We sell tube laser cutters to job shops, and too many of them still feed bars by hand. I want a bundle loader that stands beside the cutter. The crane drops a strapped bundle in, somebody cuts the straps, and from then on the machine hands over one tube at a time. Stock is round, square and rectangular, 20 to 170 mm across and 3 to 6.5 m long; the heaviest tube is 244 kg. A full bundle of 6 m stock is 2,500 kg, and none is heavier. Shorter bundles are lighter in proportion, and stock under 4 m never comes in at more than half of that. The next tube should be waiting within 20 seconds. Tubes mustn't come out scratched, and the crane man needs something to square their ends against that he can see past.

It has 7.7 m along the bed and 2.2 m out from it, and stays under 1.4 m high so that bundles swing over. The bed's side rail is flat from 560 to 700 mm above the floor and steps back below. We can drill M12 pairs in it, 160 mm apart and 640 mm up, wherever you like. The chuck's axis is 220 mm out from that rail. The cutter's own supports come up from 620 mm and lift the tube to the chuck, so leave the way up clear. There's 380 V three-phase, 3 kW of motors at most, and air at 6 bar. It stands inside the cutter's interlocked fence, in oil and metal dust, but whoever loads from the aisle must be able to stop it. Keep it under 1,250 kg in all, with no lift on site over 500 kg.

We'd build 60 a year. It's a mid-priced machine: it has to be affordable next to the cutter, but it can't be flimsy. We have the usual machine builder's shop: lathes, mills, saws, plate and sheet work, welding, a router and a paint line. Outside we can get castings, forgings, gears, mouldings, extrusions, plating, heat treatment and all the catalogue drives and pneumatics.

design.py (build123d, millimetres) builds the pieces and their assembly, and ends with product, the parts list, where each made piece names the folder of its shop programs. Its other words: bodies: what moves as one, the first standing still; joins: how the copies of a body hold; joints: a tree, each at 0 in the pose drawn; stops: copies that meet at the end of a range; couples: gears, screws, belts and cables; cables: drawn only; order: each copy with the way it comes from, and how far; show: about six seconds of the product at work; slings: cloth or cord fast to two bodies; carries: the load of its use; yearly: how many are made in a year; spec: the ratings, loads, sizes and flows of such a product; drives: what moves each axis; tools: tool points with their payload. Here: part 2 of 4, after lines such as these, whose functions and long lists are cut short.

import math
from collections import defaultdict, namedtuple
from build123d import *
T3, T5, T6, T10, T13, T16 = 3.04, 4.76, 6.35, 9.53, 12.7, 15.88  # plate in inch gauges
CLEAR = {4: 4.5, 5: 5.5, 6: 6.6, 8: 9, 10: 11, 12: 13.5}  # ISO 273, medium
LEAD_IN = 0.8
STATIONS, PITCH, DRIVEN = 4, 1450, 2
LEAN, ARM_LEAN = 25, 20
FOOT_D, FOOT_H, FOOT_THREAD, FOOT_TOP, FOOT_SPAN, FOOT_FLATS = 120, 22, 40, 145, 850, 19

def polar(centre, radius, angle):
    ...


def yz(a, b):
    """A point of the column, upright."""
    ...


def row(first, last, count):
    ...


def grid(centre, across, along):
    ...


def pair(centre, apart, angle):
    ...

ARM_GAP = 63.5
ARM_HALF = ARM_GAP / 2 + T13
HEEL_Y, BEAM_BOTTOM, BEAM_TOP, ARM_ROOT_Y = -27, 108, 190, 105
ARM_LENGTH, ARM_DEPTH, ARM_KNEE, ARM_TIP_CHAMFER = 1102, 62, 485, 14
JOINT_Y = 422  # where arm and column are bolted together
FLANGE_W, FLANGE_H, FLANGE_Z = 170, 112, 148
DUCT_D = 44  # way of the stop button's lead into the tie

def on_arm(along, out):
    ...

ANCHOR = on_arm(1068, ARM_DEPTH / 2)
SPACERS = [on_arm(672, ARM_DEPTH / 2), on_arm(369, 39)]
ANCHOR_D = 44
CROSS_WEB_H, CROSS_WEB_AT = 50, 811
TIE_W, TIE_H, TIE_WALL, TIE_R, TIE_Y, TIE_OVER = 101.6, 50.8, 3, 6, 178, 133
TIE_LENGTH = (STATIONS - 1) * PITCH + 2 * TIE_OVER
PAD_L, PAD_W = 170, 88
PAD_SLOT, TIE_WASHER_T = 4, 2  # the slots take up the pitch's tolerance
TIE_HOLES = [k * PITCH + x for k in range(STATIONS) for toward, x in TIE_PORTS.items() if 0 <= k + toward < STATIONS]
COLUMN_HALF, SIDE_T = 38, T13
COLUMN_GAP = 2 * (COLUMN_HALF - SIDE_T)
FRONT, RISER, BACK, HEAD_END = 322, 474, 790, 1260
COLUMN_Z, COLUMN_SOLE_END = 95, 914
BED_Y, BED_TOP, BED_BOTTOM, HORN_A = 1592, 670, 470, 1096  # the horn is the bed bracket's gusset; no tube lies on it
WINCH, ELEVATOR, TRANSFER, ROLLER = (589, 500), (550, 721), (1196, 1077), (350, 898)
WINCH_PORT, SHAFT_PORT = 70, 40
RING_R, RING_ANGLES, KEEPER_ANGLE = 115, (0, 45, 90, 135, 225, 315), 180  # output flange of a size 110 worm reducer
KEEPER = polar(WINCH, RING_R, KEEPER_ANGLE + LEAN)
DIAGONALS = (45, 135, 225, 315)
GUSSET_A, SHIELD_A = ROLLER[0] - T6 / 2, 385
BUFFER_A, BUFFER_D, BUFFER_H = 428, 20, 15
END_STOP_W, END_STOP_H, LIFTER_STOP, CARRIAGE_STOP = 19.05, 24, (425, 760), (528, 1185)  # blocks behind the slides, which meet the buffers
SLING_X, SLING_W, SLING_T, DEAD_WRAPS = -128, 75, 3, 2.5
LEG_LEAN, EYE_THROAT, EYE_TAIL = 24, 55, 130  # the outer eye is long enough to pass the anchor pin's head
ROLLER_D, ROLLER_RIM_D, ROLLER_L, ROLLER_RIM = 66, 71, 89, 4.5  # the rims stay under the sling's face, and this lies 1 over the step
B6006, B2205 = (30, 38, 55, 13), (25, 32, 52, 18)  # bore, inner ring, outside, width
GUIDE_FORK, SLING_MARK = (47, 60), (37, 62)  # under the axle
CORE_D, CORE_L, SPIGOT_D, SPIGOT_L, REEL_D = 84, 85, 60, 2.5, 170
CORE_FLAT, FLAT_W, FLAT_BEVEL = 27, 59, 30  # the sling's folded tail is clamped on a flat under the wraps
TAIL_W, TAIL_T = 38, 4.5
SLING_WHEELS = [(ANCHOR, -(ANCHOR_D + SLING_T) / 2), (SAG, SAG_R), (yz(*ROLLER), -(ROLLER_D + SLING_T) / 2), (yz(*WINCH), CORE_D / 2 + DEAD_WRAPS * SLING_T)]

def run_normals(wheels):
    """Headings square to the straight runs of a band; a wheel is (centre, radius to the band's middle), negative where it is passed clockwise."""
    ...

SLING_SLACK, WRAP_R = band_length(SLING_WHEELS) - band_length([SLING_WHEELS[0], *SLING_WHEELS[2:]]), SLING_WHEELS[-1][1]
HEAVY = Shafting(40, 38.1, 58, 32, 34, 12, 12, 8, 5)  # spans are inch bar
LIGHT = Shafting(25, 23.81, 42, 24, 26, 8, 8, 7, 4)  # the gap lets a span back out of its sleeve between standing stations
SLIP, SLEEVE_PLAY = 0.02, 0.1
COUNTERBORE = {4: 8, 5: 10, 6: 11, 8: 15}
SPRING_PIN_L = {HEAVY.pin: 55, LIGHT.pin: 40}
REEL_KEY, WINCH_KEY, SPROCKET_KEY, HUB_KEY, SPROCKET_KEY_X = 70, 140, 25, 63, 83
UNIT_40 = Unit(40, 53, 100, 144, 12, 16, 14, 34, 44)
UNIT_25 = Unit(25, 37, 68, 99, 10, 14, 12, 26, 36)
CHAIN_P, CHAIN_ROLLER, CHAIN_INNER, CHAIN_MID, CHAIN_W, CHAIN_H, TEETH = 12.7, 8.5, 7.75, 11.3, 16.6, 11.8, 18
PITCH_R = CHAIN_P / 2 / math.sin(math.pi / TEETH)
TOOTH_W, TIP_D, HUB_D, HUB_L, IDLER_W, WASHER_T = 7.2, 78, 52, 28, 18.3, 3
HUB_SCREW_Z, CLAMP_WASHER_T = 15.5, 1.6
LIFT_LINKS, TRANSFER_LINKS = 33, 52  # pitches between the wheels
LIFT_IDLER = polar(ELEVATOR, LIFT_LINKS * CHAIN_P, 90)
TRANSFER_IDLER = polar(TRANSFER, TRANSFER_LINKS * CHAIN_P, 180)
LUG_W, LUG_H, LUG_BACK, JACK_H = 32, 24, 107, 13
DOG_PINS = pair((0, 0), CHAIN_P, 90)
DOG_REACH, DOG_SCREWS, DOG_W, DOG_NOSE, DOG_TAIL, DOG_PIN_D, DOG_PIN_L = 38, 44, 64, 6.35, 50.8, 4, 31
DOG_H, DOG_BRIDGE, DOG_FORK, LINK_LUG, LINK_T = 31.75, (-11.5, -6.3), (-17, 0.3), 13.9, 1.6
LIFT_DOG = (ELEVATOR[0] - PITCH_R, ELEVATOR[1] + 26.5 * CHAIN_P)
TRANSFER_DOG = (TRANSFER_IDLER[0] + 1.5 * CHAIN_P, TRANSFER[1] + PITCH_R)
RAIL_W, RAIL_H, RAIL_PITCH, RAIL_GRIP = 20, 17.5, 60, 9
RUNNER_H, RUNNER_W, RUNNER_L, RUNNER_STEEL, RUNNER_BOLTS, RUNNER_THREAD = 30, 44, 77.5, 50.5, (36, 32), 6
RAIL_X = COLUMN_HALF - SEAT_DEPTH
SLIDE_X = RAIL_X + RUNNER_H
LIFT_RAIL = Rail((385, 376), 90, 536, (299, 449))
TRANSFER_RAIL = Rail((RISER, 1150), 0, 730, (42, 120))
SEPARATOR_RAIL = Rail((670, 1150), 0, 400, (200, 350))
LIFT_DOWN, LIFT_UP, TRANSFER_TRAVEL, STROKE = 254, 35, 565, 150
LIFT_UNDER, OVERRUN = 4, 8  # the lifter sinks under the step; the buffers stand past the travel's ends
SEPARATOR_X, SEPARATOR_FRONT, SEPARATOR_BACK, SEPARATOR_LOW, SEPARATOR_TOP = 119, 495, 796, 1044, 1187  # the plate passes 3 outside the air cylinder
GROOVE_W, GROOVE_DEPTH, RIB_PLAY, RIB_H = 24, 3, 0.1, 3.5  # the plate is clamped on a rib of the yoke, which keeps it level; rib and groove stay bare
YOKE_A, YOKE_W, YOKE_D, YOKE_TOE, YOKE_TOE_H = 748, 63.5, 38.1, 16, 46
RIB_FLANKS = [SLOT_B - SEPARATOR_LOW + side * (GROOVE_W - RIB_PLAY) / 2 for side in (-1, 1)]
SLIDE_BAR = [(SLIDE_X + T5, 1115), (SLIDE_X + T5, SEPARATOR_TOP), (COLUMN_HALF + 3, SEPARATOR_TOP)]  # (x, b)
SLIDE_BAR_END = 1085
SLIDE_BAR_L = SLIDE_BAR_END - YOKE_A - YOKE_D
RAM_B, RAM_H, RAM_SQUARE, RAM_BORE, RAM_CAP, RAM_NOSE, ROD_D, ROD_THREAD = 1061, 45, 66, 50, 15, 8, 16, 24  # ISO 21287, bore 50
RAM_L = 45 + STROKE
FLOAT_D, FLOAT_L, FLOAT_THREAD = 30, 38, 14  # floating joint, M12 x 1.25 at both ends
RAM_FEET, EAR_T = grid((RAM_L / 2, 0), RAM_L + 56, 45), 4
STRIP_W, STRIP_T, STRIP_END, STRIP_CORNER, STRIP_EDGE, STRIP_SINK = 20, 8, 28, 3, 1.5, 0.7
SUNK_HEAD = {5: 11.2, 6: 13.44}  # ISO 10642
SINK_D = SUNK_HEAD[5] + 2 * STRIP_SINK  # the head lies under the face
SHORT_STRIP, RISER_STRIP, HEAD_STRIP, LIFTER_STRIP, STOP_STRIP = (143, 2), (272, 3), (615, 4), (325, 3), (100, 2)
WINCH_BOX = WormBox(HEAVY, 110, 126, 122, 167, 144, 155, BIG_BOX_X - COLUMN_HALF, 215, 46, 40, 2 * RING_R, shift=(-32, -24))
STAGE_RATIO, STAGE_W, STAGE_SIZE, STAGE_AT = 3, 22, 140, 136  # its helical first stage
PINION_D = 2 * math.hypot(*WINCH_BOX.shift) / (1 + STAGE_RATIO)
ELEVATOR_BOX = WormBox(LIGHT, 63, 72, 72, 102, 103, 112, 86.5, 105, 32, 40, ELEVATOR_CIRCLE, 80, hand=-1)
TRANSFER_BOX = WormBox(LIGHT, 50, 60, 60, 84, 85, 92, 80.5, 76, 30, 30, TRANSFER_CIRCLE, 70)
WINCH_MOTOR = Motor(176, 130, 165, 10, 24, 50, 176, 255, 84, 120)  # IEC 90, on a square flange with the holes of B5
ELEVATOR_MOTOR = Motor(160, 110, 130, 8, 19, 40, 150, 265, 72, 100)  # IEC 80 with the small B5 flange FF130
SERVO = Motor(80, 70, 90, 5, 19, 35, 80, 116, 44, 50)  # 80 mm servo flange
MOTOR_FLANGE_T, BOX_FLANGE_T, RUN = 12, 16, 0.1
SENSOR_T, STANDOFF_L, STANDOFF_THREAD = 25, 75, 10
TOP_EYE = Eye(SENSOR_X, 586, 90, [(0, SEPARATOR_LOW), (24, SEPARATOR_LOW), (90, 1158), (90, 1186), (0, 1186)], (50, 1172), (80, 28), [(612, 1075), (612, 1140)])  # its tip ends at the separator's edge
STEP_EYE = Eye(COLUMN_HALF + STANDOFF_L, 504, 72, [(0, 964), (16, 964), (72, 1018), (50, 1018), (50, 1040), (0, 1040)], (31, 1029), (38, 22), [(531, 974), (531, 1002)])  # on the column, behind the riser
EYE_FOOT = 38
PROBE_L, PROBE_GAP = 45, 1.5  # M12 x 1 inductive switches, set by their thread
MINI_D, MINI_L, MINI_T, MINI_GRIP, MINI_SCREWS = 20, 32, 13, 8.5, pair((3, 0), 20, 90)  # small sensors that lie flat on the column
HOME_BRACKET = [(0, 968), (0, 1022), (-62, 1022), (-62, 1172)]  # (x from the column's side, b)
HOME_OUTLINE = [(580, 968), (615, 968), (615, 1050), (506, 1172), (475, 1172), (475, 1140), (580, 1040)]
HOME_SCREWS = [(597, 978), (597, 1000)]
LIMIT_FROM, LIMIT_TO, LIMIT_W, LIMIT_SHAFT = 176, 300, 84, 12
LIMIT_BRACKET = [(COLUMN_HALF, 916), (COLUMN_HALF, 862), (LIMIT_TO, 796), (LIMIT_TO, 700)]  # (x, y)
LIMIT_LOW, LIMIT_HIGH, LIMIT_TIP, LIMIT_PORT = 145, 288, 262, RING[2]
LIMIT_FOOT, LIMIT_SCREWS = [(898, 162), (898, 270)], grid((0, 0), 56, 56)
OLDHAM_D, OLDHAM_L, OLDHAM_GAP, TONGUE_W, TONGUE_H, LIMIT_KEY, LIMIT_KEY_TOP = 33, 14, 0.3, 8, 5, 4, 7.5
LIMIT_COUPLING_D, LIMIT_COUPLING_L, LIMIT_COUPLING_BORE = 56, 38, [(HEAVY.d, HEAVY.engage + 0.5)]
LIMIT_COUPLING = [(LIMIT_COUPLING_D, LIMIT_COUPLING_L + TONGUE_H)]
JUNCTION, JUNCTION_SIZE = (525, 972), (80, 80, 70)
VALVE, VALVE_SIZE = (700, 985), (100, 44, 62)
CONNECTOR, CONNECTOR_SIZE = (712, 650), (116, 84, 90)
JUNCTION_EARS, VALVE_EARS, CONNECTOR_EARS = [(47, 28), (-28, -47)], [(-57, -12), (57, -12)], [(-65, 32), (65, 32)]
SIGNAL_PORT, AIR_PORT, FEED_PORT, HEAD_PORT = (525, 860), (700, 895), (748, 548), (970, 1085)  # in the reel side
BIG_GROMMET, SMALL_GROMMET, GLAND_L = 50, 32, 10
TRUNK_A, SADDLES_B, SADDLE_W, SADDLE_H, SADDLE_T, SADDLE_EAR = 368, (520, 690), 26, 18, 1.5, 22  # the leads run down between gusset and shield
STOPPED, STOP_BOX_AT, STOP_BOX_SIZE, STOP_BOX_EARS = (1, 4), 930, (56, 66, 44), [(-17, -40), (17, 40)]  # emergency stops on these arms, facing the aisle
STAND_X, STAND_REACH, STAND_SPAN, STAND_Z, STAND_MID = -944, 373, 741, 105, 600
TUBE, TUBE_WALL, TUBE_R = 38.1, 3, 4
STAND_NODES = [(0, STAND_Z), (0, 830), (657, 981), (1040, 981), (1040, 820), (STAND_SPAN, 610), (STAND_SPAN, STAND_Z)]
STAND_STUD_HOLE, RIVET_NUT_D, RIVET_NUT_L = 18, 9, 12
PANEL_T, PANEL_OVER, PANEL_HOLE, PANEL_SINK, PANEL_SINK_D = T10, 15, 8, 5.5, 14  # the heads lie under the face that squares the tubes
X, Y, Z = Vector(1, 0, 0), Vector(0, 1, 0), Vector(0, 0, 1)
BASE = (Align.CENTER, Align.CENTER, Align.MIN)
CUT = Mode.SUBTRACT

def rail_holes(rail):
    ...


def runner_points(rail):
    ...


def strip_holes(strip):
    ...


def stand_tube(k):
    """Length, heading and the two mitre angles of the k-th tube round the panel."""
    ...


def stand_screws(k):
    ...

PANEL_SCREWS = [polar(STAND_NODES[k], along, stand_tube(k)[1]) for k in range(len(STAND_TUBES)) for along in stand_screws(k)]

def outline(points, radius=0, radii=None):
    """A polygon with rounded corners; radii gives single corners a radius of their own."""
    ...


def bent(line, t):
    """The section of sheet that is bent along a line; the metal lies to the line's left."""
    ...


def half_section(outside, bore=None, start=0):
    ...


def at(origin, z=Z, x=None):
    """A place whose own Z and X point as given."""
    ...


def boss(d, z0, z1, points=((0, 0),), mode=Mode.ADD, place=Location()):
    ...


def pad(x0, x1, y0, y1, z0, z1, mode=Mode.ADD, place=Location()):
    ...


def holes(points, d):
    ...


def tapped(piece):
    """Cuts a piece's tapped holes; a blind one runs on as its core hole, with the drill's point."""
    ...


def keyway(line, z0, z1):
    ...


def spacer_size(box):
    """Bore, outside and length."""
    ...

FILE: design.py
def make_separator_yoke():
    with BuildPart() as yoke:
        Box(YOKE_W, YOKE_D, SEPARATOR_TOP - SEPARATOR_LOW, align=BASE)
        pad(-YOKE_W, YOKE_W, YOKE_TOE - YOKE_D / 2, YOKE_D, 0, YOKE_TOE_H, CUT)  # room for the floating joint
        for z0, z1 in ((0, RIB_FLANKS[0]), (RIB_FLANKS[1], SEPARATOR_TOP - SEPARATOR_LOW)):
            pad(YOKE_W / 2 - RIB_H, YOKE_W, -YOKE_D, YOKE_D, z0, z1, CUT)
        chamfer(yoke.edges().filter_by(Axis.Y).group_by(Axis.X)[-1], LEAD_IN)
        tapped("Separator yoke")
    return yoke.part


def make_separator_bar():
    with BuildPart() as bar:
        extrude(bent(SLIDE_BAR, T5), SLIDE_BAR_L)
        boss(CLEAR[5], SLIDE_X, SLIDE_X + T5, [(b, SLIDE_BAR_END - a) for a, b in runner_points(SEPARATOR_RAIL)], CUT, Plane.YZ.location)
    return bar.part


def wear_strip(strip):
    with BuildPart() as lining:
        with BuildSketch():
            RectangleRounded(strip[0], STRIP_W, STRIP_CORNER, align=(Align.MIN, Align.CENTER))
        extrude(amount=STRIP_T)
        chamfer(lining.edges().group_by(Axis.Z)[-1], STRIP_EDGE)
        with Locations(*((x, 0, STRIP_T) for x in strip_holes(strip))):
            CounterSinkHole(CLEAR[5] / 2, SINK_D / 2, counter_sink_angle=90)
    return lining.part


def make_short_strip():
    return wear_strip(SHORT_STRIP)


def make_riser_strip():
    return wear_strip(RISER_STRIP)


def make_head_strip():
    return wear_strip(HEAD_STRIP)


def make_lifter_strip():
    return wear_strip(LIFTER_STRIP)


def make_stop_strip():
    return wear_strip(STOP_STRIP)


# ================================================================ brackets for sensors and switches
def eye_section(eye):
    return [(0, eye.reach), (0, 0), (EYE_FOOT, 0)]


def sensor_bracket(piece, eye):
    """X runs along a, Y out from its foot, Z down from the separator's top."""
    with BuildPart() as bracket:
        extrude(bent(eye_section(eye), T5), SEPARATOR_TOP - eye.outline[0][1])
        extrude(Plane.YZ * outline([(out, SEPARATOR_TOP - b) for out, b in eye.outline]), EYE_FOOT, mode=Mode.INTERSECT)
        boss(CLEAR[5], -T5, 0, [(a - eye.a, SEPARATOR_TOP - b) for a, b in eye.screws], CUT, Plane.XZ.location)
        tapped(piece)
    return bracket.part


def make_top_sensor_bracket():
    return sensor_bracket("Top sensor bracket", TOP_EYE)


def make_step_sensor_bracket():
    return sensor_bracket("Step sensor bracket", STEP_EYE)


def make_home_bracket():
    back = HOME_OUTLINE[1][0]
    with BuildPart() as bracket:
        extrude(bent(HOME_BRACKET, T6), back - RISER)
        extrude(Plane.YZ * outline([(b, back - a) for a, b in HOME_OUTLINE], radii={3: 5, 4: 5, 5: 5}), HOME_BRACKET[-1][0] - T6, mode=Mode.INTERSECT)
        boss(CLEAR[5], -T6, 0, [(b, back - a) for a, b in HOME_SCREWS], CUT, Plane.YZ.location)
        tapped("Home bracket")
    return bracket.part


def make_limit_bracket():
    y, z = yz(*WINCH)
    root, tip = Vector(LIMIT_BRACKET[1]), Vector(LIMIT_BRACKET[2])
    way, reach = (tip - root).normalized(), (tip - root).length
    with BuildPart() as bracket:
        extrude(Plane.XY.offset(LIMIT_LOW) * bent(LIMIT_BRACKET, T5), LIMIT_HIGH - LIMIT_LOW)
        taper = outline([(30, LIMIT_HIGH), (reach - 30, LIMIT_TIP), (2 * reach, LIMIT_TIP), (2 * reach, LIMIT_HIGH)])
        extrude(Plane(root, x_dir=way, z_dir=way.cross(Z)) * taper, reach, both=True, mode=CUT)
        boss(CLEAR[10], COLUMN_HALF, COLUMN_HALF + T5, LIMIT_FOOT, CUT, Plane.YZ.location)
        boss(CLEAR[6], LIMIT_TO, LIMIT_TO + T5, [(y + u, z + v) for u, v in LIMIT_SCREWS], CUT, Plane.YZ.location)  # wide for M5, to centre the switch
    return bracket.part


def make_limit_coupling():
    """Pinned to the winch shaft; its tongue drives the disc of an Oldham coupling, size 33."""
    (bore, floor), end = LIMIT_COUPLING_BORE[0], LIMIT_COUPLING[0][1]
    with BuildPart() as coupling:
        revolve(half_section(LIMIT_COUPLING), Axis.Z)
        boss(bore, 0, floor, mode=CUT)
        Cone(bore / 2 + LEAD_IN, bore / 2, LEAD_IN, align=BASE, mode=CUT)
        for turn in (0, 180):
            pad(-end, end, TONGUE_W / 2, end, LIMIT_COUPLING_L, end, CUT, Rot(Z=turn))
        with Locations(at((0, 0, HEAVY.engage / 2), X)):
            Hole(HEAVY.pin / 2)
    return coupling.part


# ================================================================ tie and alignment stand (MAG welded)
def tube_section(w, h, wall, r):
    with BuildSketch() as section:
        RectangleRounded(w, h, r)
        RectangleRounded(w - 2 * wall, h - 2 * wall, r - wall, mode=CUT)
    return section.sketch


def make_tie_tube():
    """Also the duct for the leads and the air hose: one straight pull from station to station."""
    with BuildPart() as tube:
        extrude(Plane.YZ.offset(-TIE_OVER) * tube_section(TIE_W, TIE_H, TIE_WALL, TIE_R), TIE_LENGTH)
        boss(DUCT_D, 0, TIE_H, [(k * PITCH, 0) for k in range(STATIONS)], CUT)
        boss(SMALL_GROMMET, -TIE_W, 0, [(x, 0) for x in TIE_HOLES], CUT, Plane.XZ.location)
    return tube.part


def make_tie_pad():
    with BuildPart() as plate:
        with BuildSketch():
            RectangleRounded(PAD_L, PAD_W, 5)
        extrude(amount=T13)
        Hole(DUCT_D / 2)
        tapped("Tie pad")
    return plate.part


def mitred_tube(k):
    length, _, first, last = stand_tube(k)
    with BuildPart() as tube:
        extrude(Plane.XY.offset(-TUBE) * tube_section(TUBE, TUBE, TUBE_WALL, TUBE_R), length + 2 * TUBE)
        split(bisect_by=Plane(Rot(X=first)), keep=Keep.TOP)
        split(bisect_by=Plane(Pos(Z=length) * Rot(X=last)), keep=Keep.BOTTOM)
        for z in stand_screws(k):
            boss(RIVET_NUT_D, 0, TUBE, mode=CUT, place=at((0, 0, z), X))
    return tube.part


def make_stand_front_post():
    return mitred_tube(0)


def make_stand_slope():
    return mitred_tube(1)


def make_stand_top():
    return mitred_tube(2)


def make_stand_end_post():
    return mitred_tube(3)


def make_stand_brace():
    return mitred_tube(4)


def make_stand_rear_post():
    return mitred_tube(5)


def make_stand_transom():
    with BuildPart() as tube:
        extrude(tube_section(TUBE, TUBE, TUBE_WALL, TUBE_R), STAND_SPAN - TUBE)
    return tube.part


def make_stand_outrigger():
    with BuildPart() as tube:
        extrude(tube_section(TUBE, TUBE, TUBE_WALL, TUBE_R), STAND_REACH - TUBE)
    return tube.part


def make_stand_sill():
    with BuildPart() as tube:
        extrude(Plane.XY.offset(-TUBE / 2) * tube_section(TUBE, TUBE, TUBE_WALL, TUBE_R), STAND_SPAN + TUBE)
        boss(STAND_STUD_HOLE, -TUBE, 0, [(0, 0), (0, STAND_SPAN)], CUT, Plane.XZ.location)
    return tube.part


def make_stand_pad():
    with BuildPart() as plate:
        with BuildSketch():
            RectangleRounded(TUBE, TUBE, TUBE_R)
        extrude(amount=T13)
        tapped("Stand pad")
    return plate.part


def make_alignment_panel():
    with BuildPart() as panel:
        with BuildSketch():
            add(outline(STAND_NODES, radii={5: 2 * PANEL_OVER}))
            offset(amount=PANEL_OVER)
        extrude(amount=PANEL_T)
        with Locations(*((*p, PANEL_T) for p in PANEL_SCREWS)):
            CounterBoreHole(PANEL_HOLE / 2, PANEL_SINK_D / 2, PANEL_SINK)
    return panel.part


# ================================================================ bought: sling, chains and wheels
def band(wheels, t):
    """Webbing of thickness t from wheel to wheel."""
    normals = run_normals(wheels)
    with BuildSketch() as sketch:
        with BuildLine():
            for side in (-t / 2, t / 2):
                for k, normal in enumerate(normals):
                    (p, r), (q, s) = wheels[k : k + 2]
                    run = Line(polar(p, r + side, normal), polar(q, s + side, normal))
                    if k + 1 < len(normals):
                        TangentArc(run @ 1, polar(q, s + side, normals[k + 1]), tangent=run % 1)
            for (p, r), normal in ((wheels[0], normals[0]), (wheels[-1], normals[-1])):
                Line(polar(p, r - t / 2, normal), polar(p, r + t / 2, normal))
        make_face()
    return sketch.sketch


def make_sling():
    """A sewn eye on the anchor pin, and a folded tail in the reel's clamp. The tail is drawn through until all four slings come straight together."""
    reel, half, inner = yz(*WINCH), SLING_T / 2, ANCHOR_D / 2 - SLING_T
    throat = polar(polar(ANCHOR, inner + 0.5, LEG_LEAN), EYE_THROAT, LEG_LEAN - 90)
    with BuildPart() as sling:
        extrude(band([(throat, 0), *SLING_WHEELS], SLING_T), SLING_W / 2, both=True)
        with BuildSketch():
            with Locations(Pos(*ANCHOR) * Rot(Z=LEG_LEAN) * Pos(inner, -EYE_TAIL)):
                Rectangle(SLING_T + half, EYE_TAIL - EYE_THROAT + 2, align=Align.MIN)  # the eye's stitched return
            with Locations(Pos(*yz(*ROLLER)) * Rot(Z=run_normals(SLING_WHEELS)[1]) * Pos(-ROLLER_D / 2 - SLING_T - half, -SLING_MARK[1])):
                Rectangle(SLING_T, SLING_MARK[1] - SLING_MARK[0], align=Align.MIN)  # a sewn band, by which the four are compared
            with Locations(reel):
                Circle(WRAP_R + 2)
                Circle(CORE_D / 2, mode=CUT)
        extrude(amount=SLING_W / 2, both=True)
        pad(-FLAT_W / 2, CORE_D / 2 - 6, CORE_FLAT, CORE_FLAT + TAIL_T, -TAIL_W / 2, TAIL_W / 2, place=Pos(*reel))
    return sling.part


def chain(links):
    """A closed loop round the origin and an idler that many pitches along Y."""
    turn, length = 360 / TEETH, links * CHAIN_P
    half = [(PITCH_R, k * CHAIN_P) for k in range(links)] + [polar((0, length), PITCH_R, k * turn) for k in range(TEETH // 2)]
    pins = half + [(-x, length - y) for x, y in half]
    plates = [Pos((p[0] + q[0]) / 2, (p[1] + q[1]) / 2) * Rot(Z=math.degrees(math.atan2(q[1] - p[1], q[0] - p[0]))) for p, q in zip(pins, pins[1:] + pins[:1])]
    end = [polar((CHAIN_P / 2, 0), CHAIN_H / 2, angle) for angle in (-90, -30, 30, 90)]
    link = outline(end + [(-x, -y) for x, y in end])  # faceted link plates
    with BuildPart() as loop:
        boss(CHAIN_ROLLER, -CHAIN_INNER / 2, CHAIN_INNER / 2, pins)
        for places, inside, outside in ((plates[::2], CHAIN_INNER, CHAIN_MID), (plates[1::2], CHAIN_MID, CHAIN_W)):
            with BuildSketch(Plane.XY.offset(inside / 2), Plane.XY.offset(-outside / 2)):
                with Locations(*places):
                    add(link)
            extrude(amount=(outside - inside) / 2, clean=False)
        boss(DOG_PIN_D + 0.1, -CHAIN_W, CHAIN_W, pins, CUT)
    return loop.part


def make_lift_chain():
    return chain(LIFT_LINKS)


def make_transfer_chain():
    return chain(TRANSFER_LINKS)


def toothed_disc():
    seat = CHAIN_ROLLER / 2 + 0.05
    with BuildSketch() as disc:
        Circle(TIP_D / 2)
        with PolarLocations(PITCH_R, TEETH):
            Circle(seat, mode=CUT)
            Polygon((-1.5, -3.9), (4, -6.4), (4, 6.4), (-1.5, 3.9), align=None, mode=CUT)
    return disc.sketch


def make_sprocket():
    with BuildPart() as wheel:
        extrude(toothed_disc(), TOOTH_W / 2, both=True)
        boss(HUB_D, 0, HUB_L - TOOTH_W / 2)
        Hole(LIGHT.d / 2)
        keyway(LIGHT, -HUB_L, HUB_L)
        boss(6, 0, HUB_D, mode=CUT, place=at((0, 0, HUB_SCREW_Z), X))
    return wheel.part


def make_idler_sprocket():
    with BuildPart() as wheel:
        extrude(toothed_disc(), TOOTH_W / 2, both=True)
        Cylinder(22, 12)
        Hole(12 + RUN / 2)
    return wheel.part


def ring(bore, outside, width):
    with BuildPart() as part:
        Cylinder(outside / 2, width, align=BASE)
        Hole(bore / 2)
    return part.part


def make_idler_inner_ring():
    return ring(16.1, 24, IDLER_W)


# ================================================================ bought: bearings, couplings, guides, cylinder, feet
def make_roller_bearing_inner():
    return ring(B6006[0], B6006[1], B6006[3])


def make_roller_bearing_outer():
    return ring(B6006[1] + RUN, *B6006[2:])


def make_shaft_bearing_inner():
    return ring(B2205[0], B2205[1], B2205[3])


def make_shaft_bearing_outer():
    return ring(B2205[1] + RUN, *B2205[2:])


def flange_housing(unit):
    bolts = pair((0, 0), unit.bolts, 0)
    flank = math.degrees(math.acos((unit.width / 2 - unit.ear) / (unit.bolts / 2)))
    quarter = [polar(bolts[1], unit.ear, flank), polar((0, 0), unit.width / 2, flank)]
    with BuildPart() as housing:
        with BuildSketch():
            with BuildLine():
                for s in (1, -1):
                    (ex, ey), (wx, wy) = ((s * x, s * y) for x, y in quarter)
                    Line((wx, -wy), (ex, -ey))
                    ThreePointArc((ex, -ey), (s * (unit.bolts / 2 + unit.ear), 0), (ex, ey))
                    Line((ex, ey), (wx, wy))
                    ThreePointArc((wx, wy), (0, s * unit.width / 2), (-wx, wy))
            make_face()
        extrude(amount=unit.flange)
        boss(unit.width - 4, 0, unit.height)
        fillet(housing.edges().sort_by(Axis.Z)[-1], 0.3 * unit.height)
        boss(7, 0, unit.width / 2 + 7, place=at((0, 0, unit.flange), Y))  # grease nipple
        holes(bolts, CLEAR[unit.bolt] + 0.5)
        Hole((unit.ring + RUN) / 2)
    return housing.part


def flange_insert(unit):
    with BuildPart() as insert:
        revolve(half_section([(unit.ring, unit.reach)], [(unit.bore, unit.reach)], 2), Axis.Z)
        boss(6, 0, unit.ring, mode=CUT, place=at((0, 0, unit.reach - 5), X))
    return insert.part


def make_large_flange_bearing():
    return flange_housing(UNIT_40)


def make_large_bearing_insert():
    return flange_insert(UNIT_40)


def make_small_flange_bearing():
    return flange_housing(UNIT_25)


def make_small_bearing_insert():
    return flange_insert(UNIT_25)


def make_oldham_disc():
    with BuildPart() as disc:
        boss(OLDHAM_D, 0, OLDHAM_L)
        for face in (Location(), at((0, 0, OLDHAM_L), -Z, Y)):
            pad(-OLDHAM_D, OLDHAM_D, -TONGUE_W / 2 - SLIP, TONGUE_W / 2 + SLIP, 0, TONGUE_H, CUT, face)
    return disc.part


def make_oldham_hub():
    with BuildPart() as hub:
        boss(OLDHAM_D, -TONGUE_H, OLDHAM_L)
        for turn in (0, 180):
            pad(TONGUE_W / 2, OLDHAM_D, -OLDHAM_D, OLDHAM_D, -TONGUE_H, 0, CUT, Rot(Z=turn))
        boss(LIMIT_SHAFT, 1, OLDHAM_L, mode=CUT)
        pad(0, LIMIT_KEY_TOP + 0.3, -LIMIT_KEY / 2, LIMIT_KEY / 2, 1, OLDHAM_L, CUT)
        boss(6, 0, OLDHAM_D, mode=CUT, place=at((0, 0, OLDHAM_L / 2), X))
    return hub.part


def make_floating_joint():
    with BuildPart() as coupler:
        boss(12, -FLOAT_THREAD, 0)
        extrude(hexagon(19, 0), FLOAT_L)
        boss(FLOAT_D, 6, FLOAT_L - 10)
        boss(12, FLOAT_L - FLOAT_THREAD - 3, FLOAT_L, mode=CUT)
    return coupler.part


def rail_section(play=0):
    half = RAIL_W / 2 + play
    right = [(half, 0), (half, 6), (half - 2.5, 8.5), (half - 2.5, 11), (half, 13.5), (half, RAIL_H - 1.5 + play), (half - 1.5, RAIL_H + play)]
    return Plane.YZ * outline(right + [(-y, z) for y, z in right[::-1]])


def profile_rail(rail):
    with BuildPart() as guide:
        extrude(rail_section(), rail.length)
        with Locations(*((x, 0, RAIL_H) for x in rail_holes(rail))):
            CounterBoreHole(3, 4.75, RAIL_H - RAIL_GRIP)
    return guide.part


def make_lift_rail():
    return profile_rail(LIFT_RAIL)


def make_transfer_rail():
    return profile_rail(TRANSFER_RAIL)


def make_separator_rail():
    return profile_rail(SEPARATOR_RAIL)


def make_rail_block():
    with BuildPart() as block:
        pad(-RUNNER_STEEL / 2, RUNNER_STEEL / 2, -RUNNER_W / 2, RUNNER_W / 2, 4.6, RUNNER_H)
        pad(-RUNNER_L / 2, RUNNER_L / 2, 0.5 - RUNNER_W / 2, RUNNER_W / 2 - 0.5, 4.6, RUNNER_H - 1)  # end caps and wipers
        extrude(rail_section(0.04), RUNNER_L, both=True, mode=CUT)
        boss(5, RUNNER_H - RUNNER_THREAD, RUNNER_H, grid((0, 0), *RUNNER_BOLTS), CUT)
    return block.part


RAM_AXIS = at((0, 0, RAM_H), X, Y)
RAM_NIPPLES = (RAM_CAP / 2 + 12, RAM_L - RAM_CAP / 2 - 12)
RAM_NIPPLE_Y, PISTON_L = 42, RAM_L - 2 * RAM_CAP - STROKE


def make_air_cylinder():
    """On its two foot mounts; the rod leaves toward -X."""
    half = RAM_SQUARE / 2
    with BuildPart() as cylinder:
        for start, length, size, corner in ((0, RAM_CAP, RAM_SQUARE, 4), (0, RAM_L, RAM_SQUARE - 3, 9), (RAM_L - RAM_CAP, RAM_CAP, RAM_SQUARE, 4)):
            with BuildSketch(Plane(RAM_AXIS).offset(start)):
                RectangleRounded(size, size, corner)
            extrude(amount=length)
        for end in (Location(), Pos(RAM_L) * Rot(Z=180)):
            pad(-EAR_T, 0, -half, half, 0, RAM_H, place=end)
            pad(-38, 0, -half, half, 0, EAR_T, place=end)
        boss(35, -6, 0, place=RAM_AXIS)
        for x0, x1 in ((RAM_CAP / 2 - 6, RAM_NIPPLES[0]), (RAM_NIPPLES[1], RAM_L - RAM_CAP / 2 + 6)):
            pad(x0, x1, half, RAM_NIPPLE_Y + 6, RAM_H - 6, RAM_H + 6)  # elbows with flow controls
        pad(RAM_L - 45, RAM_L - 20, half - 2, half + 5, RAM_H + 6, RAM_H + 12)  # reed switch
        boss(RAM_BORE, RAM_CAP, RAM_L - RAM_CAP, mode=CUT, place=RAM_AXIS)
        boss(ROD_D + RUN, -RAM_NOSE, RAM_CAP, mode=CUT, place=RAM_AXIS)
        boss(10, 0, EAR_T, RAM_FEET, CUT)
    return cylinder.part


def make_piston_rod():
    with BuildPart() as rod:
        boss(12, -RAM_NOSE - ROD_THREAD, -RAM_NOSE)
        boss(ROD_D, -RAM_NOSE, RAM_L - RAM_CAP)
        boss(RAM_BORE - RUN, RAM_L - RAM_CAP - PISTON_L, RAM_L - RAM_CAP)
    return rod.part


def make_station_foot():
    with BuildPart() as foot:
        boss(FOOT_D, 0, FOOT_H)
        chamfer(foot.edges().sort_by(Axis.Z)[-1], 2)
        boss(24, FOOT_H, FOOT_TOP)
        for turn in (0, 180):
            pad(FOOT_FLATS / 2, 12, -12, 12, FOOT_H + 4, FOOT_THREAD - 2, CUT, Rot(Z=turn))
    return foot.part


def make_stand_foot():
    with BuildPart() as foot:
        revolve(Plane.XZ * outline([(0, 0), (40, 0), (40, 8), (30, 18), (14, 27), (12, 40), (8, 40), (8, 120), (0, 120)]), Axis.Z)
        extrude(outline([(-36, -14), (-15, -76), (15, -76), (36, -14)], radii={1: 14, 2: 14}), 7)  # lug for a floor anchor
        holes([(0, -56)], 13)
    return foot.part


def make_buffer():
    with BuildPart() as buffer:
        boss(BUFFER_D, 0, BUFFER_H)
        fillet(buffer.edges().sort_by(Axis.Z)[-1], 3)
        boss(6, -10, 0)
    return buffer.part


# ================================================================ bought: reducers and motors
def worm_axis(box):
    return at((0, box.hand * box.centres, box.middle), X, Y)


def motor_axis(box):
    return worm_axis(box) * Pos(*box.shift)


def motor_flange(motor):
    with BuildSketch() as flange:
        Circle(motor.flange / 2) if motor is ELEVATOR_MOTOR else RectangleRounded(motor.flange, motor.flange, 8 if motor is SERVO else 30)
    return flange.sketch


def wheel_d(box):
    return 2 * box.centres - box.worm_d - 1


def motor_bolts(motor):
    return [polar((0, 0), motor.circle / 2, angle) for angle in DIAGONALS]


def output_bolts(box):
    return [polar((0, 0), box.circle / 2, angle) for angle in (RING_ANGLES if box is WINCH_BOX else DIAGONALS)]


def output_thread(box):
    """Diameter, and from where to where along Z."""
    side = spacer_size(box)[2]
    return (12, 0, BOX_FLANGE_T) if box is WINCH_BOX else (8, side, side + (14 if box is ELEVATOR_BOX else 10))


def worm_housing(box, motor):
    """Z is the output axis, from the column's side; the motor sits toward +X."""
    near, far, rib = box.middle - box.width / 2, box.middle + box.width / 2, box.centres / 11
    tall, mid_y, axis = box.below + box.above, (box.above - box.below) / 2, worm_axis(box._replace(hand=1))
    inlet = motor_axis(box._replace(hand=1))
    with BuildPart() as housing:
        with BuildSketch(Plane.XY.offset(near)):
            with Locations((0, mid_y)):
                RectangleRounded(2 * box.half, tall, 2 * rib)
        extrude(amount=box.width)
        with BuildSketch(Plane.XY.offset(far - rib)):  # ribbed side round the bearing cover
            with Locations((0, mid_y)):
                RectangleRounded(2 * box.half - 3 * rib, tall - 3 * rib, rib)
            Circle(0.8 * box.centres, mode=CUT)
            with PolarLocations(box.centres, 8):
                Rectangle(2 * box.centres, rib, mode=CUT)
            with Locations((0, box.centres)):
                Rectangle(2 * box.half, 3 * rib, mode=CUT)
        extrude(amount=rib, mode=CUT)
        boss(1.15 * box.centres, far, far + 2)
        boss(rib, far - rib, far, [polar((0, 0), 0.69 * box.centres, 45 * k + 22.5) for k in range(8)], CUT)
        for z0, z1 in ((near + rib, box.middle - rib / 2), (box.middle + rib / 2, far - rib)):  # cooling fins
            for y in row(3.5 * rib - box.below, box.centres - 6.5 * rib, 6):
                pad(-box.half, rib - box.half, y, y + 1.6 * rib, z0, z1, CUT)
            for x in row(3 * rib - box.half, box.half - 4.6 * rib, 7):
                pad(x, x + 1.6 * rib, box.above - rib, box.above, z0, z1, CUT)
        boss(1.4 * box.worm_d, -box.half - 3, -box.half, place=axis)  # worm's end cap
        feet = [p for y in (rib, 1.6 * rib - box.below - box.centres) for p in pair((y, 0), box.width - 3 * rib, 90)]
        boss(1.3 * rib, -box.half, rib - box.half, feet, CUT, axis)
        boss(0.8 * motor.spigot, box.half, box.face, place=inlet)
        extrude(Plane(inlet).offset(box.face) * motor_flange(motor), -MOTOR_FLANGE_T)
        if box is WINCH_BOX:
            with BuildSketch(Plane(axis).offset(box.half)):  # case of the first stage
                with Locations(Vector(box.shift) / 2):
                    RectangleRounded(STAGE_SIZE, STAGE_SIZE, 3 * rib)
            extrude(amount=box.face - box.half - 3 * rib)
            boss(box.circle + 30, 0, BOX_FLANGE_T)
            boss(1.3 * box.centres, 0, near)
            boss(WINCH_PORT - 0.4, -4, 0)  # pilot
            boss(STAGE_RATIO * PINION_D + 2, STAGE_AT - RUN, STAGE_AT + STAGE_W + RUN, mode=CUT, place=axis)
            boss(1.5 * motor.shaft + RUN, STAGE_AT - RUN, box.face, mode=CUT, place=inlet)
        else:
            boss(box.spigot, near - 3, near)
        boss(*output_thread(box), output_bolts(box), CUT)
        boss(motor.bolt, box.face - MOTOR_FLANGE_T, box.face, motor_bolts(motor), CUT, inlet)
        boss(motor.spigot + RUN, box.face - 4, box.face, mode=CUT, place=inlet)
        boss(box.worm_d + RUN, 2 * rib - box.half, STAGE_AT if box is WINCH_BOX else box.face, mode=CUT, place=axis)
        boss(wheel_d(box) + 4, box.middle - 2 * rib - RUN, box.middle + 2 * rib + RUN, mode=CUT)
        boss(1.6 * box.line.d + RUN, BOX_FLANGE_T, far + 2, mode=CUT)
        Hole(box.line.d / 2 + 4.5)
        if box.hand < 0:
            mirror(about=Plane.XZ, mode=Mode.REPLACE)
    return housing.part


def worm_wheel(box):
    with BuildPart() as wheel:
        boss(1.6 * box.line.d, -box.hub / 2, box.hub / 2)
        Cylinder(wheel_d(box) / 2, 4 * box.centres / 11)
        Hole(box.line.d / 2)
        keyway(box.line, -box.hub, box.hub)
    return wheel.part


def motor_socket(motor):
    boss(motor.shaft, -motor.shaft_l, 0, mode=CUT)
    pad(0, motor.shaft / 2 + 2.5, -3, 3, -motor.shaft_l, 0, CUT)


def worm(box, motor):
    """Z = 0 is the motor's flange face. The motor's keyed shaft plugs into it, or it carries the first stage's wheel."""
    start, stage = 2 * box.centres / 11 + RUN - box.half - box.face, STAGE_AT - box.face
    with BuildPart() as shaft:
        if box is WINCH_BOX:
            boss(box.worm_d, start, stage)
            boss(STAGE_RATIO * PINION_D - 1, stage, stage + STAGE_W)
        else:
            boss(box.worm_d, start, -5)
            motor_socket(motor)
    return shaft.part


def make_winch_pinion():
    stage = STAGE_AT - WINCH_BOX.face
    with BuildPart() as pinion:
        boss(PINION_D, stage, stage + STAGE_W + 1)
        boss(1.5 * WINCH_MOTOR.shaft, stage + STAGE_W + 1, -5)
        motor_socket(WINCH_MOTOR)
    return pinion.part


def rotor(motor):
    with BuildPart() as part:
        boss(motor.shaft, -motor.shaft_l, motor.length - 20)
        pad(0, motor.shaft / 2 + 2.5, -3, 3, 3 - motor.shaft_l, -7)
        boss(motor.rotor_d, 0.2 * motor.length, 0.2 * motor.length + motor.rotor_l)
    return part.part


def rotor_room(motor):
    boss(motor.spigot, -3, 0)
    boss(motor.shaft + RUN, -3, motor.length - 20 + RUN, mode=CUT)
    boss(motor.rotor_d + 1, 0.2 * motor.length - RUN, 0.2 * motor.length + motor.rotor_l + RUN, mode=CUT)
    boss(CLEAR[motor.bolt], 0, MOTOR_FLANGE_T, motor_bolts(motor), CUT)


def motor_glands(motor):
    """Mouths of the terminal box's two glands, which face the floor."""
    return [Vector((48 + GLAND_L) * (1 if motor is ELEVATOR_MOTOR else -1), motor.body / 2 + 16, z) for z in (90, 125)]


def brake_motor(motor):
    r, fins_from, cowl_from = motor.body / 2, 52, motor.length - 85
    with BuildPart() as frame:
        extrude(motor_flange(motor), MOTOR_FLANGE_T)
        boss(motor.circle - 2.4 * motor.bolt, 0, cowl_from)
        with BuildSketch(Plane.XY.offset(fins_from)):
            with Locations(*(Rot(Z=90 * k + angle) for k in range(2) for angle in row(-32, 32, 7))):
                Rectangle(2 * r - 4, 4)
        extrude(amount=cowl_from - fins_from)
        with BuildSketch(Plane.XY.offset(cowl_from)) as cowl:  # over brake, encoder and fan
            Rectangle(2 * r, 2 * r)
            fillet(cowl.vertices(), 0.8 * r)
        extrude(amount=motor.length - cowl_from)
        chamfer(frame.edges().group_by(Axis.Z)[-1], 16)
        with BuildSketch(Plane.XY.offset(motor.length)):
            with GridLocations(14, 0, 6, 1):
                SlotOverall(r, 7, rotation=90)
        extrude(amount=-3, mode=CUT)
        with BuildSketch(Plane.XZ.offset(-0.6 * r)):  # terminal box
            with Locations((0, 108)):
                RectangleRounded(96, 96, 10)
        extrude(amount=-0.4 * r - 36)
        for mouth in motor_glands(motor):
            boss(22, 0, GLAND_L, place=at(mouth, X * -mouth.X))
        boss(1.8 * motor.bolt, MOTOR_FLANGE_T, motor.length, motor_bolts(motor), CUT)
        rotor_room(motor)
    return frame.part


def make_winch_reducer():
    return worm_housing(WINCH_BOX, WINCH_MOTOR)


def make_winch_worm_wheel():
    return worm_wheel(WINCH_BOX)


def make_winch_worm():
    return worm(WINCH_BOX, WINCH_MOTOR)


def make_winch_motor():
    return brake_motor(WINCH_MOTOR)


def make_winch_rotor():
    return rotor(WINCH_MOTOR)


def make_elevator_reducer():
    return worm_housing(ELEVATOR_BOX, ELEVATOR_MOTOR)


def make_elevator_worm_wheel():
    return worm_wheel(ELEVATOR_BOX)


def make_elevator_worm():
    return worm(ELEVATOR_BOX, ELEVATOR_MOTOR)


def make_elevator_motor():
    return brake_motor(ELEVATOR_MOTOR)


def make_elevator_rotor():
    return rotor(ELEVATOR_MOTOR)


def make_transfer_reducer():
    return worm_housing(TRANSFER_BOX, SERVO)


def make_transfer_worm_wheel():
    return worm_wheel(TRANSFER_BOX)


def make_transfer_worm():
    return worm(TRANSFER_BOX, SERVO)


SERVO_PLUGS = [Vector(12, -SERVO.body / 2 - GLAND_L, z) for z in (76, 91)]


def make_transfer_motor():
    with BuildPart() as servo:
        extrude(motor_flange(SERVO), MOTOR_FLANGE_T)
        with BuildSketch() as body:
            Rectangle(SERVO.body, SERVO.body)
            chamfer(body.vertices(), 23)
        extrude(amount=SERVO.length - 16)
        boss(SERVO.body - 4, 0, SERVO.length)  # encoder cover
        chamfer(servo.edges().sort_by(Axis.Z)[-1], 3)
        boss(30, SERVO.length - 2, SERVO.length, mode=CUT)
        for mouth in SERVO_PLUGS:
            boss(13, 0, GLAND_L + 3, place=at(mouth, Y))
        rotor_room(SERVO)
    return servo.part


def make_transfer_rotor():
    return rotor(SERVO)

# ================================================================ bought: electrics and air
# Sockets of the boxes on the reel side: (mouth, way out). X runs along a, Y down the column, Z out from its side.
def sockets(size, way, spots):
    reach = (size[0] if way.X else size[1]) / 2 + GLAND_L
    return [(way * reach + (Y if way.X else X) * across + Z * high, way) for across, high in spots]


JUNCTION_DOWN = sockets(JUNCTION_SIZE, Y, [(across, high) for high in (35, 58, 12) for across in (-24, 0, 24)])
JUNCTION_BACK = sockets(JUNCTION_SIZE, X, [(-22, 50), (0, 30)])
VALVE_DOWN = sockets(VALVE_SIZE, Y, [(-9, 32), (9, 32), (-18, 52), (0, 52), (18, 52)])
VALVE_PLUG = sockets(VALVE_SIZE, -X, [(VALVE[1] - JUNCTION[1], 30)])[0]
CONNECTOR_BACK = sockets(CONNECTOR_SIZE, X, [(20, 24), (-4, 24), (-4, 66), (20, 66)])
CONNECTOR_DOWN = sockets(CONNECTOR_SIZE, Y, grid((FEED_PORT[0] - CONNECTOR[0], 45), 24, 24))
CONNECTOR_STOPS = sockets(CONNECTOR_SIZE, Y, [(-24, 14), (0, 22)])
STOP_SOCKET = sockets(STOP_BOX_SIZE, -Y, [(8, 14)])[0]


def terminal_box(size, ears, ways):
    with BuildPart() as box:
        with BuildSketch():
            RectangleRounded(size[0], size[1], 5)
        extrude(amount=size[2])
        chamfer(box.edges().group_by(Axis.Z)[-1], 2)
        with BuildSketch():
            with Locations(*ears):
                RectangleRounded(18, 18, 3)
        extrude(amount=EAR_T)
        holes(ears, CLEAR[5])
        for mouth, way in ways:
            boss(14, 0, GLAND_L, place=at(mouth, -way))
    return box.part


def make_junction_box():
    return terminal_box(JUNCTION_SIZE, JUNCTION_EARS, JUNCTION_DOWN + JUNCTION_BACK)


def make_solenoid_valve():
    return terminal_box(VALVE_SIZE, VALVE_EARS, [*VALVE_DOWN, VALVE_PLUG])


def make_connector_box():
    lid = CONNECTOR_SIZE[2]
    with BuildPart() as box:
        add(terminal_box(CONNECTOR_SIZE, CONNECTOR_EARS, CONNECTOR_BACK + CONNECTOR_DOWN + CONNECTOR_STOPS))
        pad(8, 50, -36, 36, lid, lid + 26)  # keyed socket for the cabinet's cable and air line
        pad(13, 45, -31, 31, lid + 8, lid + 26, CUT)
    return box.part


def make_stop_box():
    with BuildPart() as box:
        add(terminal_box(STOP_BOX_SIZE, STOP_BOX_EARS, [STOP_SOCKET]))
        boss(22, STOP_BOX_SIZE[2] - 10, STOP_BOX_SIZE[2], mode=CUT)
    return box.part


def make_stop_button():
    with BuildPart() as button:
        revolve(half_section([(22, 0), (28, 20), (40, 32)], start=-10), Axis.Z)
    return button.part


def make_cable_saddle():
    half = SADDLE_W / 2
    with BuildPart() as saddle:
        pad(-half - SADDLE_T, half + SADDLE_T, -7, 7, 0, SADDLE_H + SADDLE_T)
        pad(-SADDLE_EAR - 7, -half, -7, 7, 0, SADDLE_T)
        pad(-half, half, -7, 7, 0, SADDLE_H, CUT)
        holes([(-SADDLE_EAR, 0)], CLEAR[5])
    return saddle.part


def mini_sensor(window):
    with BuildPart() as sensor:
        with BuildSketch():
            RectangleRounded(MINI_D, MINI_L, 2)
        extrude(amount=MINI_T)
        with Locations(*((*p, MINI_T) for p in MINI_SCREWS)):
            CounterBoreHole(CLEAR[4] / 2, COUNTERBORE[4] / 2, MINI_T - MINI_GRIP)
        boss(9, -0.5, 0, mode=CUT, place=window)
    return sensor.part


def make_beam_sensor():
    return mini_sensor(at((-MINI_D / 2, 0, MINI_T / 2), -X))


def make_travel_switch():
    return mini_sensor(Pos(Z=MINI_T))


def make_home_switch():
    with BuildPart() as switch:
        Cylinder(6, PROBE_L, align=BASE)
        chamfer(switch.edges().filter_by(GeomType.CIRCLE), 0.6)
    return switch.part


def tube_sensor(eye):
    with BuildPart() as sensor:
        Box(*eye.size, SENSOR_T, align=BASE)
        fillet(sensor.edges().filter_by(Axis.X), 2)
        holes(pair((0, 0), eye.size[0] - 16, 0), CLEAR[4])
        boss(10, SENSOR_T - 1, SENSOR_T, mode=CUT)  # lens
    return sensor.part


def make_top_sensor():
    return tube_sensor(TOP_EYE)


def make_step_sensor():
    return tube_sensor(STEP_EYE)


LIMIT_GLAND = Vector(0, LIMIT_W / 2 + GLAND_L, 30)


def make_limit_switch():
    length = LIMIT_TO - LIMIT_FROM
    with BuildPart() as switch:
        for z0, z1, size in ((0, 16, LIMIT_W), (0, length, LIMIT_W - 6), (length - 16, length, LIMIT_W)):
            with BuildSketch(Plane.XY.offset(z0)):
                RectangleRounded(size, size, 10)
            extrude(amount=z1 - z0)
        boss(16, 0, 2 * GLAND_L, place=at(LIMIT_GLAND, -Y))
        boss(LIMIT_SHAFT + RUN, 0, 40, mode=CUT)
        boss(5, length - 10, length, LIMIT_SCREWS, CUT)
    return switch.part


def make_limit_switch_shaft():
    with BuildPart() as shaft:
        boss(LIMIT_SHAFT - SLIP, -13, 38)
        pad(0, LIMIT_KEY_TOP, -LIMIT_KEY / 2, LIMIT_KEY / 2, -12.5, -2)  # key, DIN 6885
    return shaft.part


def grommet(hole, wall):
    with BuildPart() as rubber:
        boss(hole, -wall, 0)
        boss(hole + 5, 0, 2.5)
        boss(hole + 3, -wall - 2, -wall)
        Hole(hole / 2 - 3)
    return rubber.part


def make_large_grommet():
    return grommet(BIG_GROMMET, SIDE_T)


def make_small_grommet():
    return grommet(SMALL_GROMMET, SIDE_T)


def make_lead_grommet():
    return grommet(CLEAR[12], SIDE_T)


def make_web_grommet():
    return grommet(SMALL_GROMMET, T5)


def make_sole_grommet():
    return grommet(SMALL_GROMMET, T16)


def make_tie_grommet():
    return grommet(SMALL_GROMMET, TIE_WALL)


# ================================================================ bought: fasteners
def hexagon(across, z):
    with BuildSketch(Plane.XY.offset(z)) as sketch:
        RegularPolygon(across / 2, 6, major_radius=False)
    return sketch.sketch


def cap_screw(d, length):
    head, socket = {4: (7, 3), 5: (8.5, 4), 6: (10, 5), 8: (13, 6), 10: (16, 8), 12: (18, 10)}[d]
    with BuildPart() as screw:
        boss(d, -length, 0)
        boss(head, 0, d)
        extrude(hexagon(socket, d), -0.55 * d, mode=CUT)
    return screw.part


def set_screw(length):
    with BuildPart() as screw:
        boss(6, -length, 0)
        extrude(hexagon(3, 0), -2.3, mode=CUT)
    return screw.part


def nut(d, across, height):
    with BuildPart() as part:
        extrude(hexagon(across, 0), height)
        Hole(d / 2)
    return part.part


def key(line, length):
    with BuildPart() as part:
        with BuildSketch():
            SlotOverall(length, line.key_w)
        extrude(amount=line.key_h)
    return part.part


def sunk_screw(d, length):
    head = SUNK_HEAD[d]
    with BuildPart() as screw:
        revolve(Plane.XZ * outline([(0, -length), (d / 2, -length), (d / 2, (d - head) / 2), (head / 2, 0), (0, 0)]), Axis.Z)
        extrude(hexagon(d - 2, 0), -0.44 * d, mode=CUT)
    return screw.part


def make_strip_screw():
    return sunk_screw(5, 16)


def make_panel_screw():
    with BuildPart() as screw:
        revolve(Plane.XZ * outline([(0, -20), (3, -20), (3, 0), (5.25, 0), (5.25, 0.5), (4.3, 2), (2.1, 3.3), (0, 3.3)]), Axis.Z)
        extrude(hexagon(3.5, 3.3), -2, mode=CUT)
    return screw.part


def make_clamp_screw():
    return sunk_screw(6, 20)


def make_idler_bolt():
    with BuildPart() as bolt:
        boss(16, -50, 0)
        extrude(hexagon(24, 0), 10)
    return bolt.part


def make_pin_link():
    with BuildPart() as link:
        with BuildSketch():
            SlotCenterToCenter(CHAIN_P, CHAIN_H, rotation=90)
            RectangleRounded(LINK_LUG + 5, CHAIN_H, 2, align=(Align.MAX, Align.CENTER))
        extrude(amount=LINK_T)
        holes([(-LINK_LUG, 0)], CLEAR[4])
        boss(DOG_PIN_D, -DOG_PIN_L, 0, DOG_PINS)
        chamfer(link.edges().group_by(Axis.Z)[0], 0.4)
    return link.part


def make_screw_m4x6():
    return cap_screw(4, 6)


def make_screw_m4x16():
    return cap_screw(4, 16)


def make_screw_m4x30():
    return cap_screw(4, 30)


def make_screw_m5x8():
    return cap_screw(5, 8)


def make_screw_m5x10():
    return cap_screw(5, 10)


def make_screw_m5x12():
    return cap_screw(5, 12)


def make_screw_m5x18():
    return cap_screw(5, 18)


def make_screw_m5x20():
    return cap_screw(5, 20)


def make_screw_m6x20():
    return cap_screw(6, 20)


def make_screw_m8x16():
    return cap_screw(8, 16)


def make_screw_m8x25():
    return cap_screw(8, 25)


def make_screw_m8x35():
    return cap_screw(8, 35)


def make_screw_m8x60():
    return cap_screw(8, 60)


def make_screw_m10x16():
    return cap_screw(10, 16)


def make_screw_m10x25():
    return cap_screw(10, 25)


def make_screw_m10x30():
    return cap_screw(10, 30)


def make_screw_m12x30():
    return cap_screw(12, 30)


def make_set_screw_m6x6():
    return set_screw(6)


def make_set_screw_m6x10():
    return set_screw(10)


def make_foot_nut():
    return nut(24, 36, 12)


def make_stand_nut():
    return nut(16, 24, 8)


def make_jack_nut():
    return nut(8, 13, 6.8)


def make_rod_nut():
    return nut(12, 18, 6)


def make_switch_nut():
    return nut(12, 18, 6)


def make_idler_washer():
    return ring(17, 30, WASHER_T)


def make_clamp_washer():
    return ring(8.4, 16, CLAMP_WASHER_T)


def make_tie_washer():
    return ring(10.5, 20, TIE_WASHER_T)


def make_panel_washer():
    return ring(6.4, 12, CLAMP_WASHER_T)


def make_standoff():
    with BuildPart() as post:
        extrude(hexagon(10, 0), STANDOFF_L)
        boss(5, -STANDOFF_THREAD, 0)
        boss(5, STANDOFF_L - STANDOFF_THREAD, STANDOFF_L, mode=CUT)
    return post.part


def make_rivet_nut():
    return ring(6, RIVET_NUT_D, RIVET_NUT_L)


def make_reel_key():
    return key(HEAVY, REEL_KEY)


def make_winch_key():
    return key(HEAVY, WINCH_KEY)


def make_sprocket_key():
    return key(LIGHT, SPROCKET_KEY)


def make_hub_key():
    return key(LIGHT, HUB_KEY)


def make_large_spring_pin():
    return ring(7.5, HEAVY.pin, SPRING_PIN_L[HEAVY.pin])


def make_small_spring_pin():
    return ring(5, LIGHT.pin, SPRING_PIN_L[LIGHT.pin])


# ================================================================ where each copy sits, and the order in which it is fitted
PLACES, BODIES = defaultdict(list), defaultdict(list, frame=[])
JOINS, ORDER, JOINTS, COUPLES, STOPS, DRIVES, CABLES, STUBS = [], [], [], [], [], [], [], {}
MM_A_DEGREE = TEETH * CHAIN_P / 360


def upright(k):
    return Pos((k - 1) * PITCH)


def leaning(k):
    return upright(k) * Rot(X=-LEAN)


def flat(x, point=(0, 0), angle=0, out=1):
    """A place on a station's side: its Z points out along x, its X at that angle."""
    return at((x, *point), X * out, (0, *polar((0, 0), 1, angle)))


def spot(place, point=(0, 0, 0)):
    return (place * Pos(point)).position


def heading(place, way=Z):
    return spot(place, way) - spot(place)


def listed(vector):
    return [round(v, 5) for v in vector]


def join(how, first, *others):
    JOINS.extend([first, other, how] for other in others)


def joint(name, kind, place, way=Z, **more):
    JOINTS.append({"name": name, "type": kind, "on": "frame", "moves": name, "at": listed(spot(place)), "axis": listed(heading(place, way)), **more})


class Group:
    """What is built aside, step by step. Ways are given in the coordinates of the copy's place."""

    def __init__(self, name):
        self.name, self.steps = name, []

    def step(self, names, place, way=Z, travel=150, path=None, in_place=None):
        if in_place:
            self.steps.append({"put": names, "in_place": in_place})
        elif path:
            self.steps.append({"put": names, "path": [listed(heading(place, move)) for move in path]})
        else:
            self.steps.append({"put": names, "from": listed(heading(place, way)), "travel": travel} if self.steps else {"put": names})

    def fit_all(self, piece, places, body="frame", **how):
        self.step([], places[0], **how)
        return [self.with_it(piece, place, body) for place in places]

    def fit(self, piece, place, body="frame", **how):
        return self.fit_all(piece, [place], body, **how)[0]

    def with_it(self, piece, place, body="frame"):
        PLACES[piece].append(place)
        name = f"{piece}-{len(PLACES[piece])}"
        BODIES[body].append(name)
        self.steps[-1]["put"].append(name)
        return name

    def take(self, group, place=Location(), **how):
        ORDER.append({"group": group.name, "steps": group.steps})
        self.step(["@" + group.name], place, **how)


def levelling_foot(unit, piece, lock_nut, place, under):
    """Screws in from below with its lock nut, which lies under the sole."""
    foot = Group(f"{piece.lower()} {len(PLACES[piece]) + 1}")
    foot.fit(piece, place)
    foot.fit(lock_nut, place * at((0, 0, under), -Z, X), way=-Z)
    unit.take(foot, way=-Z)


def stop_box_place(k):
    return upright(k) * at((0, *on_arm(STOP_BOX_AT, T5)), (0, *polar((0, 0), 1, 180 + ARM_LEAN)), X)


def arm(k):
    here, unit = upright(k), Group(f"arm {k}")
    sole = unit.fit("Arm sole", here * Pos(Z=BEAM_BOTTOM - T16))
    left = unit.fit("Arm cheek", here * flat(-ARM_HALF), way=-Z)
    web = unit.fit("Arm web", here * flat(-ARM_GAP / 2))
    right = unit.fit("Arm cheek", here * flat(ARM_GAP / 2))
    flange = unit.fit("Arm flange", here * at((0, JOINT_Y, FLANGE_Z), -Y, X), way=-Z)
    pins = unit.fit_all("Spacer pin", [here * flat(-ARM_HALF, p) for p in SPACERS])
    pins.append(unit.fit("Anchor pin", here * flat(ARM_HALF, ANCHOR, out=-1)))
    knee = Vector(0, *on_arm(ARM_KNEE, ARM_DEPTH))
    up, down = (Vector(0, *on_arm(ARM_LENGTH, ARM_DEPTH)) - knee).normalized(), (Vector(0, HEEL_Y, BEAM_BOTTOM) - knee).normalized()
    webs = [unit.fit("Cross web", here * at(middle, out, X)) for middle, out in ((knee + up * (CROSS_WEB_AT - ARM_KNEE), X.cross(up)), (knee + down * CROSS_WEB_H / 2, down.cross(X)))]
    for piece in (sole, web, flange, *pins, *webs):
        join("weld", piece, left, right)
    join("weld", flange, sole, web)
    levelling_foot(unit, "Station foot", "Foot nut", here, BEAM_BOTTOM - T16)
    if k in STOPPED:
        box = stop_box_place(k)
        unit.fit("Sole grommet", here * at((0, TIE_Y, BEAM_BOTTOM - T16), -Z, X))
        unit.fit("Stop box", box)
        unit.with_it("Stop button", box * Pos(Z=STOP_BOX_SIZE[2]))
        unit.fit_all("Screw M5x8", [box * Pos(*p, EAR_T) for p in STOP_BOX_EARS])
    return unit


def takeup_place(k, side):
    return leaning(k) * (flat(COLUMN_HALF, LIFT_IDLER, 90) if side > 0 else flat(-COLUMN_HALF, TRANSFER_IDLER, 180, -1))


def dog_place(k, side):
    return leaning(k) * (flat(SLIDE_X + T13, LIFT_DOG) if side > 0 else flat(-SLIDE_X - T13, TRANSFER_DOG, -90, -1))


def buffer_lug_places(k):
    """Over the lifter, behind the carriage and before it; Z points at the slide's end stop."""
    ends = ((1, LIFTER_STOP, 90, LIFT_UP), (-1, CARRIAGE_STOP, 0, TRANSFER_TRAVEL), (-1, CARRIAGE_STOP, 180, 0))
    return [leaning(k) * flat(side * COLUMN_HALF, stop, angle, side) * at((END_STOP_W / 2 + travel + OVERRUN + BUFFER_H + T13, 0, 0), -X, -Y) for side, stop, angle, travel in ends]


def column(k):
    here, lean, unit = upright(k), leaning(k), Group(f"column {k}")
    left = unit.fit("Reel side", lean * flat(-COLUMN_HALF))
    between = [unit.fit("Column sole", here * Pos(Z=COLUMN_Z), way=X)]
    between += [unit.fit(web, lean * flat(-COLUMN_GAP / 2)) for web in ("Step web", "Head web", "Back web")]
    right = unit.fit("Lifter side", lean * flat(COLUMN_GAP / 2))
    between.append(unit.fit("Column flange", here * at((0, JOINT_Y + T16, FLANGE_Z), -Y, X)))
    between.append(unit.fit("Bed bracket", here * at((0, BED_Y + T10, BED_TOP), -Y, X), way=-Z))
    between.append(unit.fit("Roller axle", lean * flat(COLUMN_HALF, ROLLER, out=-1)))
    for piece in between:
        join("weld", piece, left, right)
    for piece, a in (("Roller gusset", GUSSET_A), ("Reel shield", SHIELD_A)):
        join("weld", unit.fit(piece, lean * at((-COLUMN_HALF, a, 0), Y, -X), way=X), left)
    join("weld", unit.fit("Keeper pin", lean * flat(-COLUMN_GAP / 2, KEEPER, out=-1)), left)
    join("weld", unit.fit("Stop bracket", lean * flat(COLUMN_HALF)), right)
    for side, plate in ((1, right), (-1, left)):
        join("weld", unit.fit("Jack lug", takeup_place(k, side) * at((-LUG_BACK, 0, 0), X, Y), way=Y), plate)
    for place, plate in zip(buffer_lug_places(k), (right, left, left)):
        join("weld", unit.fit("Buffer lug", place, way=Y), plate)
    return unit


def line_with_strips(unit, k, x, linings, body="frame"):
    for one in linings:
        place = leaning(k) * flat(x, one.start, one.angle) * Rot(X=-90)
        name = unit.fit(one.piece, place, body, travel=300)
        unit.fit_all("Strip screw", [place * Pos(along, 0, STRIP_T - STRIP_SINK) for along in strip_holes(one.strip)], body, travel=300)
    return name


def guide(unit, k, piece, rail, side, body, way):
    place = leaning(k) * flat(side * RAIL_X, rail.start, rail.angle, side)
    unit.fit(piece, place)
    unit.fit_all("Screw M5x20", [place * Pos(along, 0, RAIL_GRIP) for along in rail_holes(rail)])
    for along in rail.runners[::side]:
        off_the_end = rail.length - along + RUNNER_L if side > 0 else -along - RUNNER_L
        unit.fit("Rail block", place * Pos(along), body, path=[X * off_the_end, Z * 150])
    return place * Pos(sum(rail.runners) / 2, 0, RAIL_H / 2) * at((0, 0, 0), X * way, Y)


def flange_bearing(unit, size, spec, place, body):
    unit.fit(f"{size} flange bearing", place)
    unit.with_it(f"{size} bearing insert", place * Rot(Z=-90), body)
    unit.fit_all(f"Screw M{spec.bolt}x{30 if spec is UNIT_40 else 25}", [place * Pos(*p, spec.flange) for p in pair((0, 0), spec.bolts, 0)])
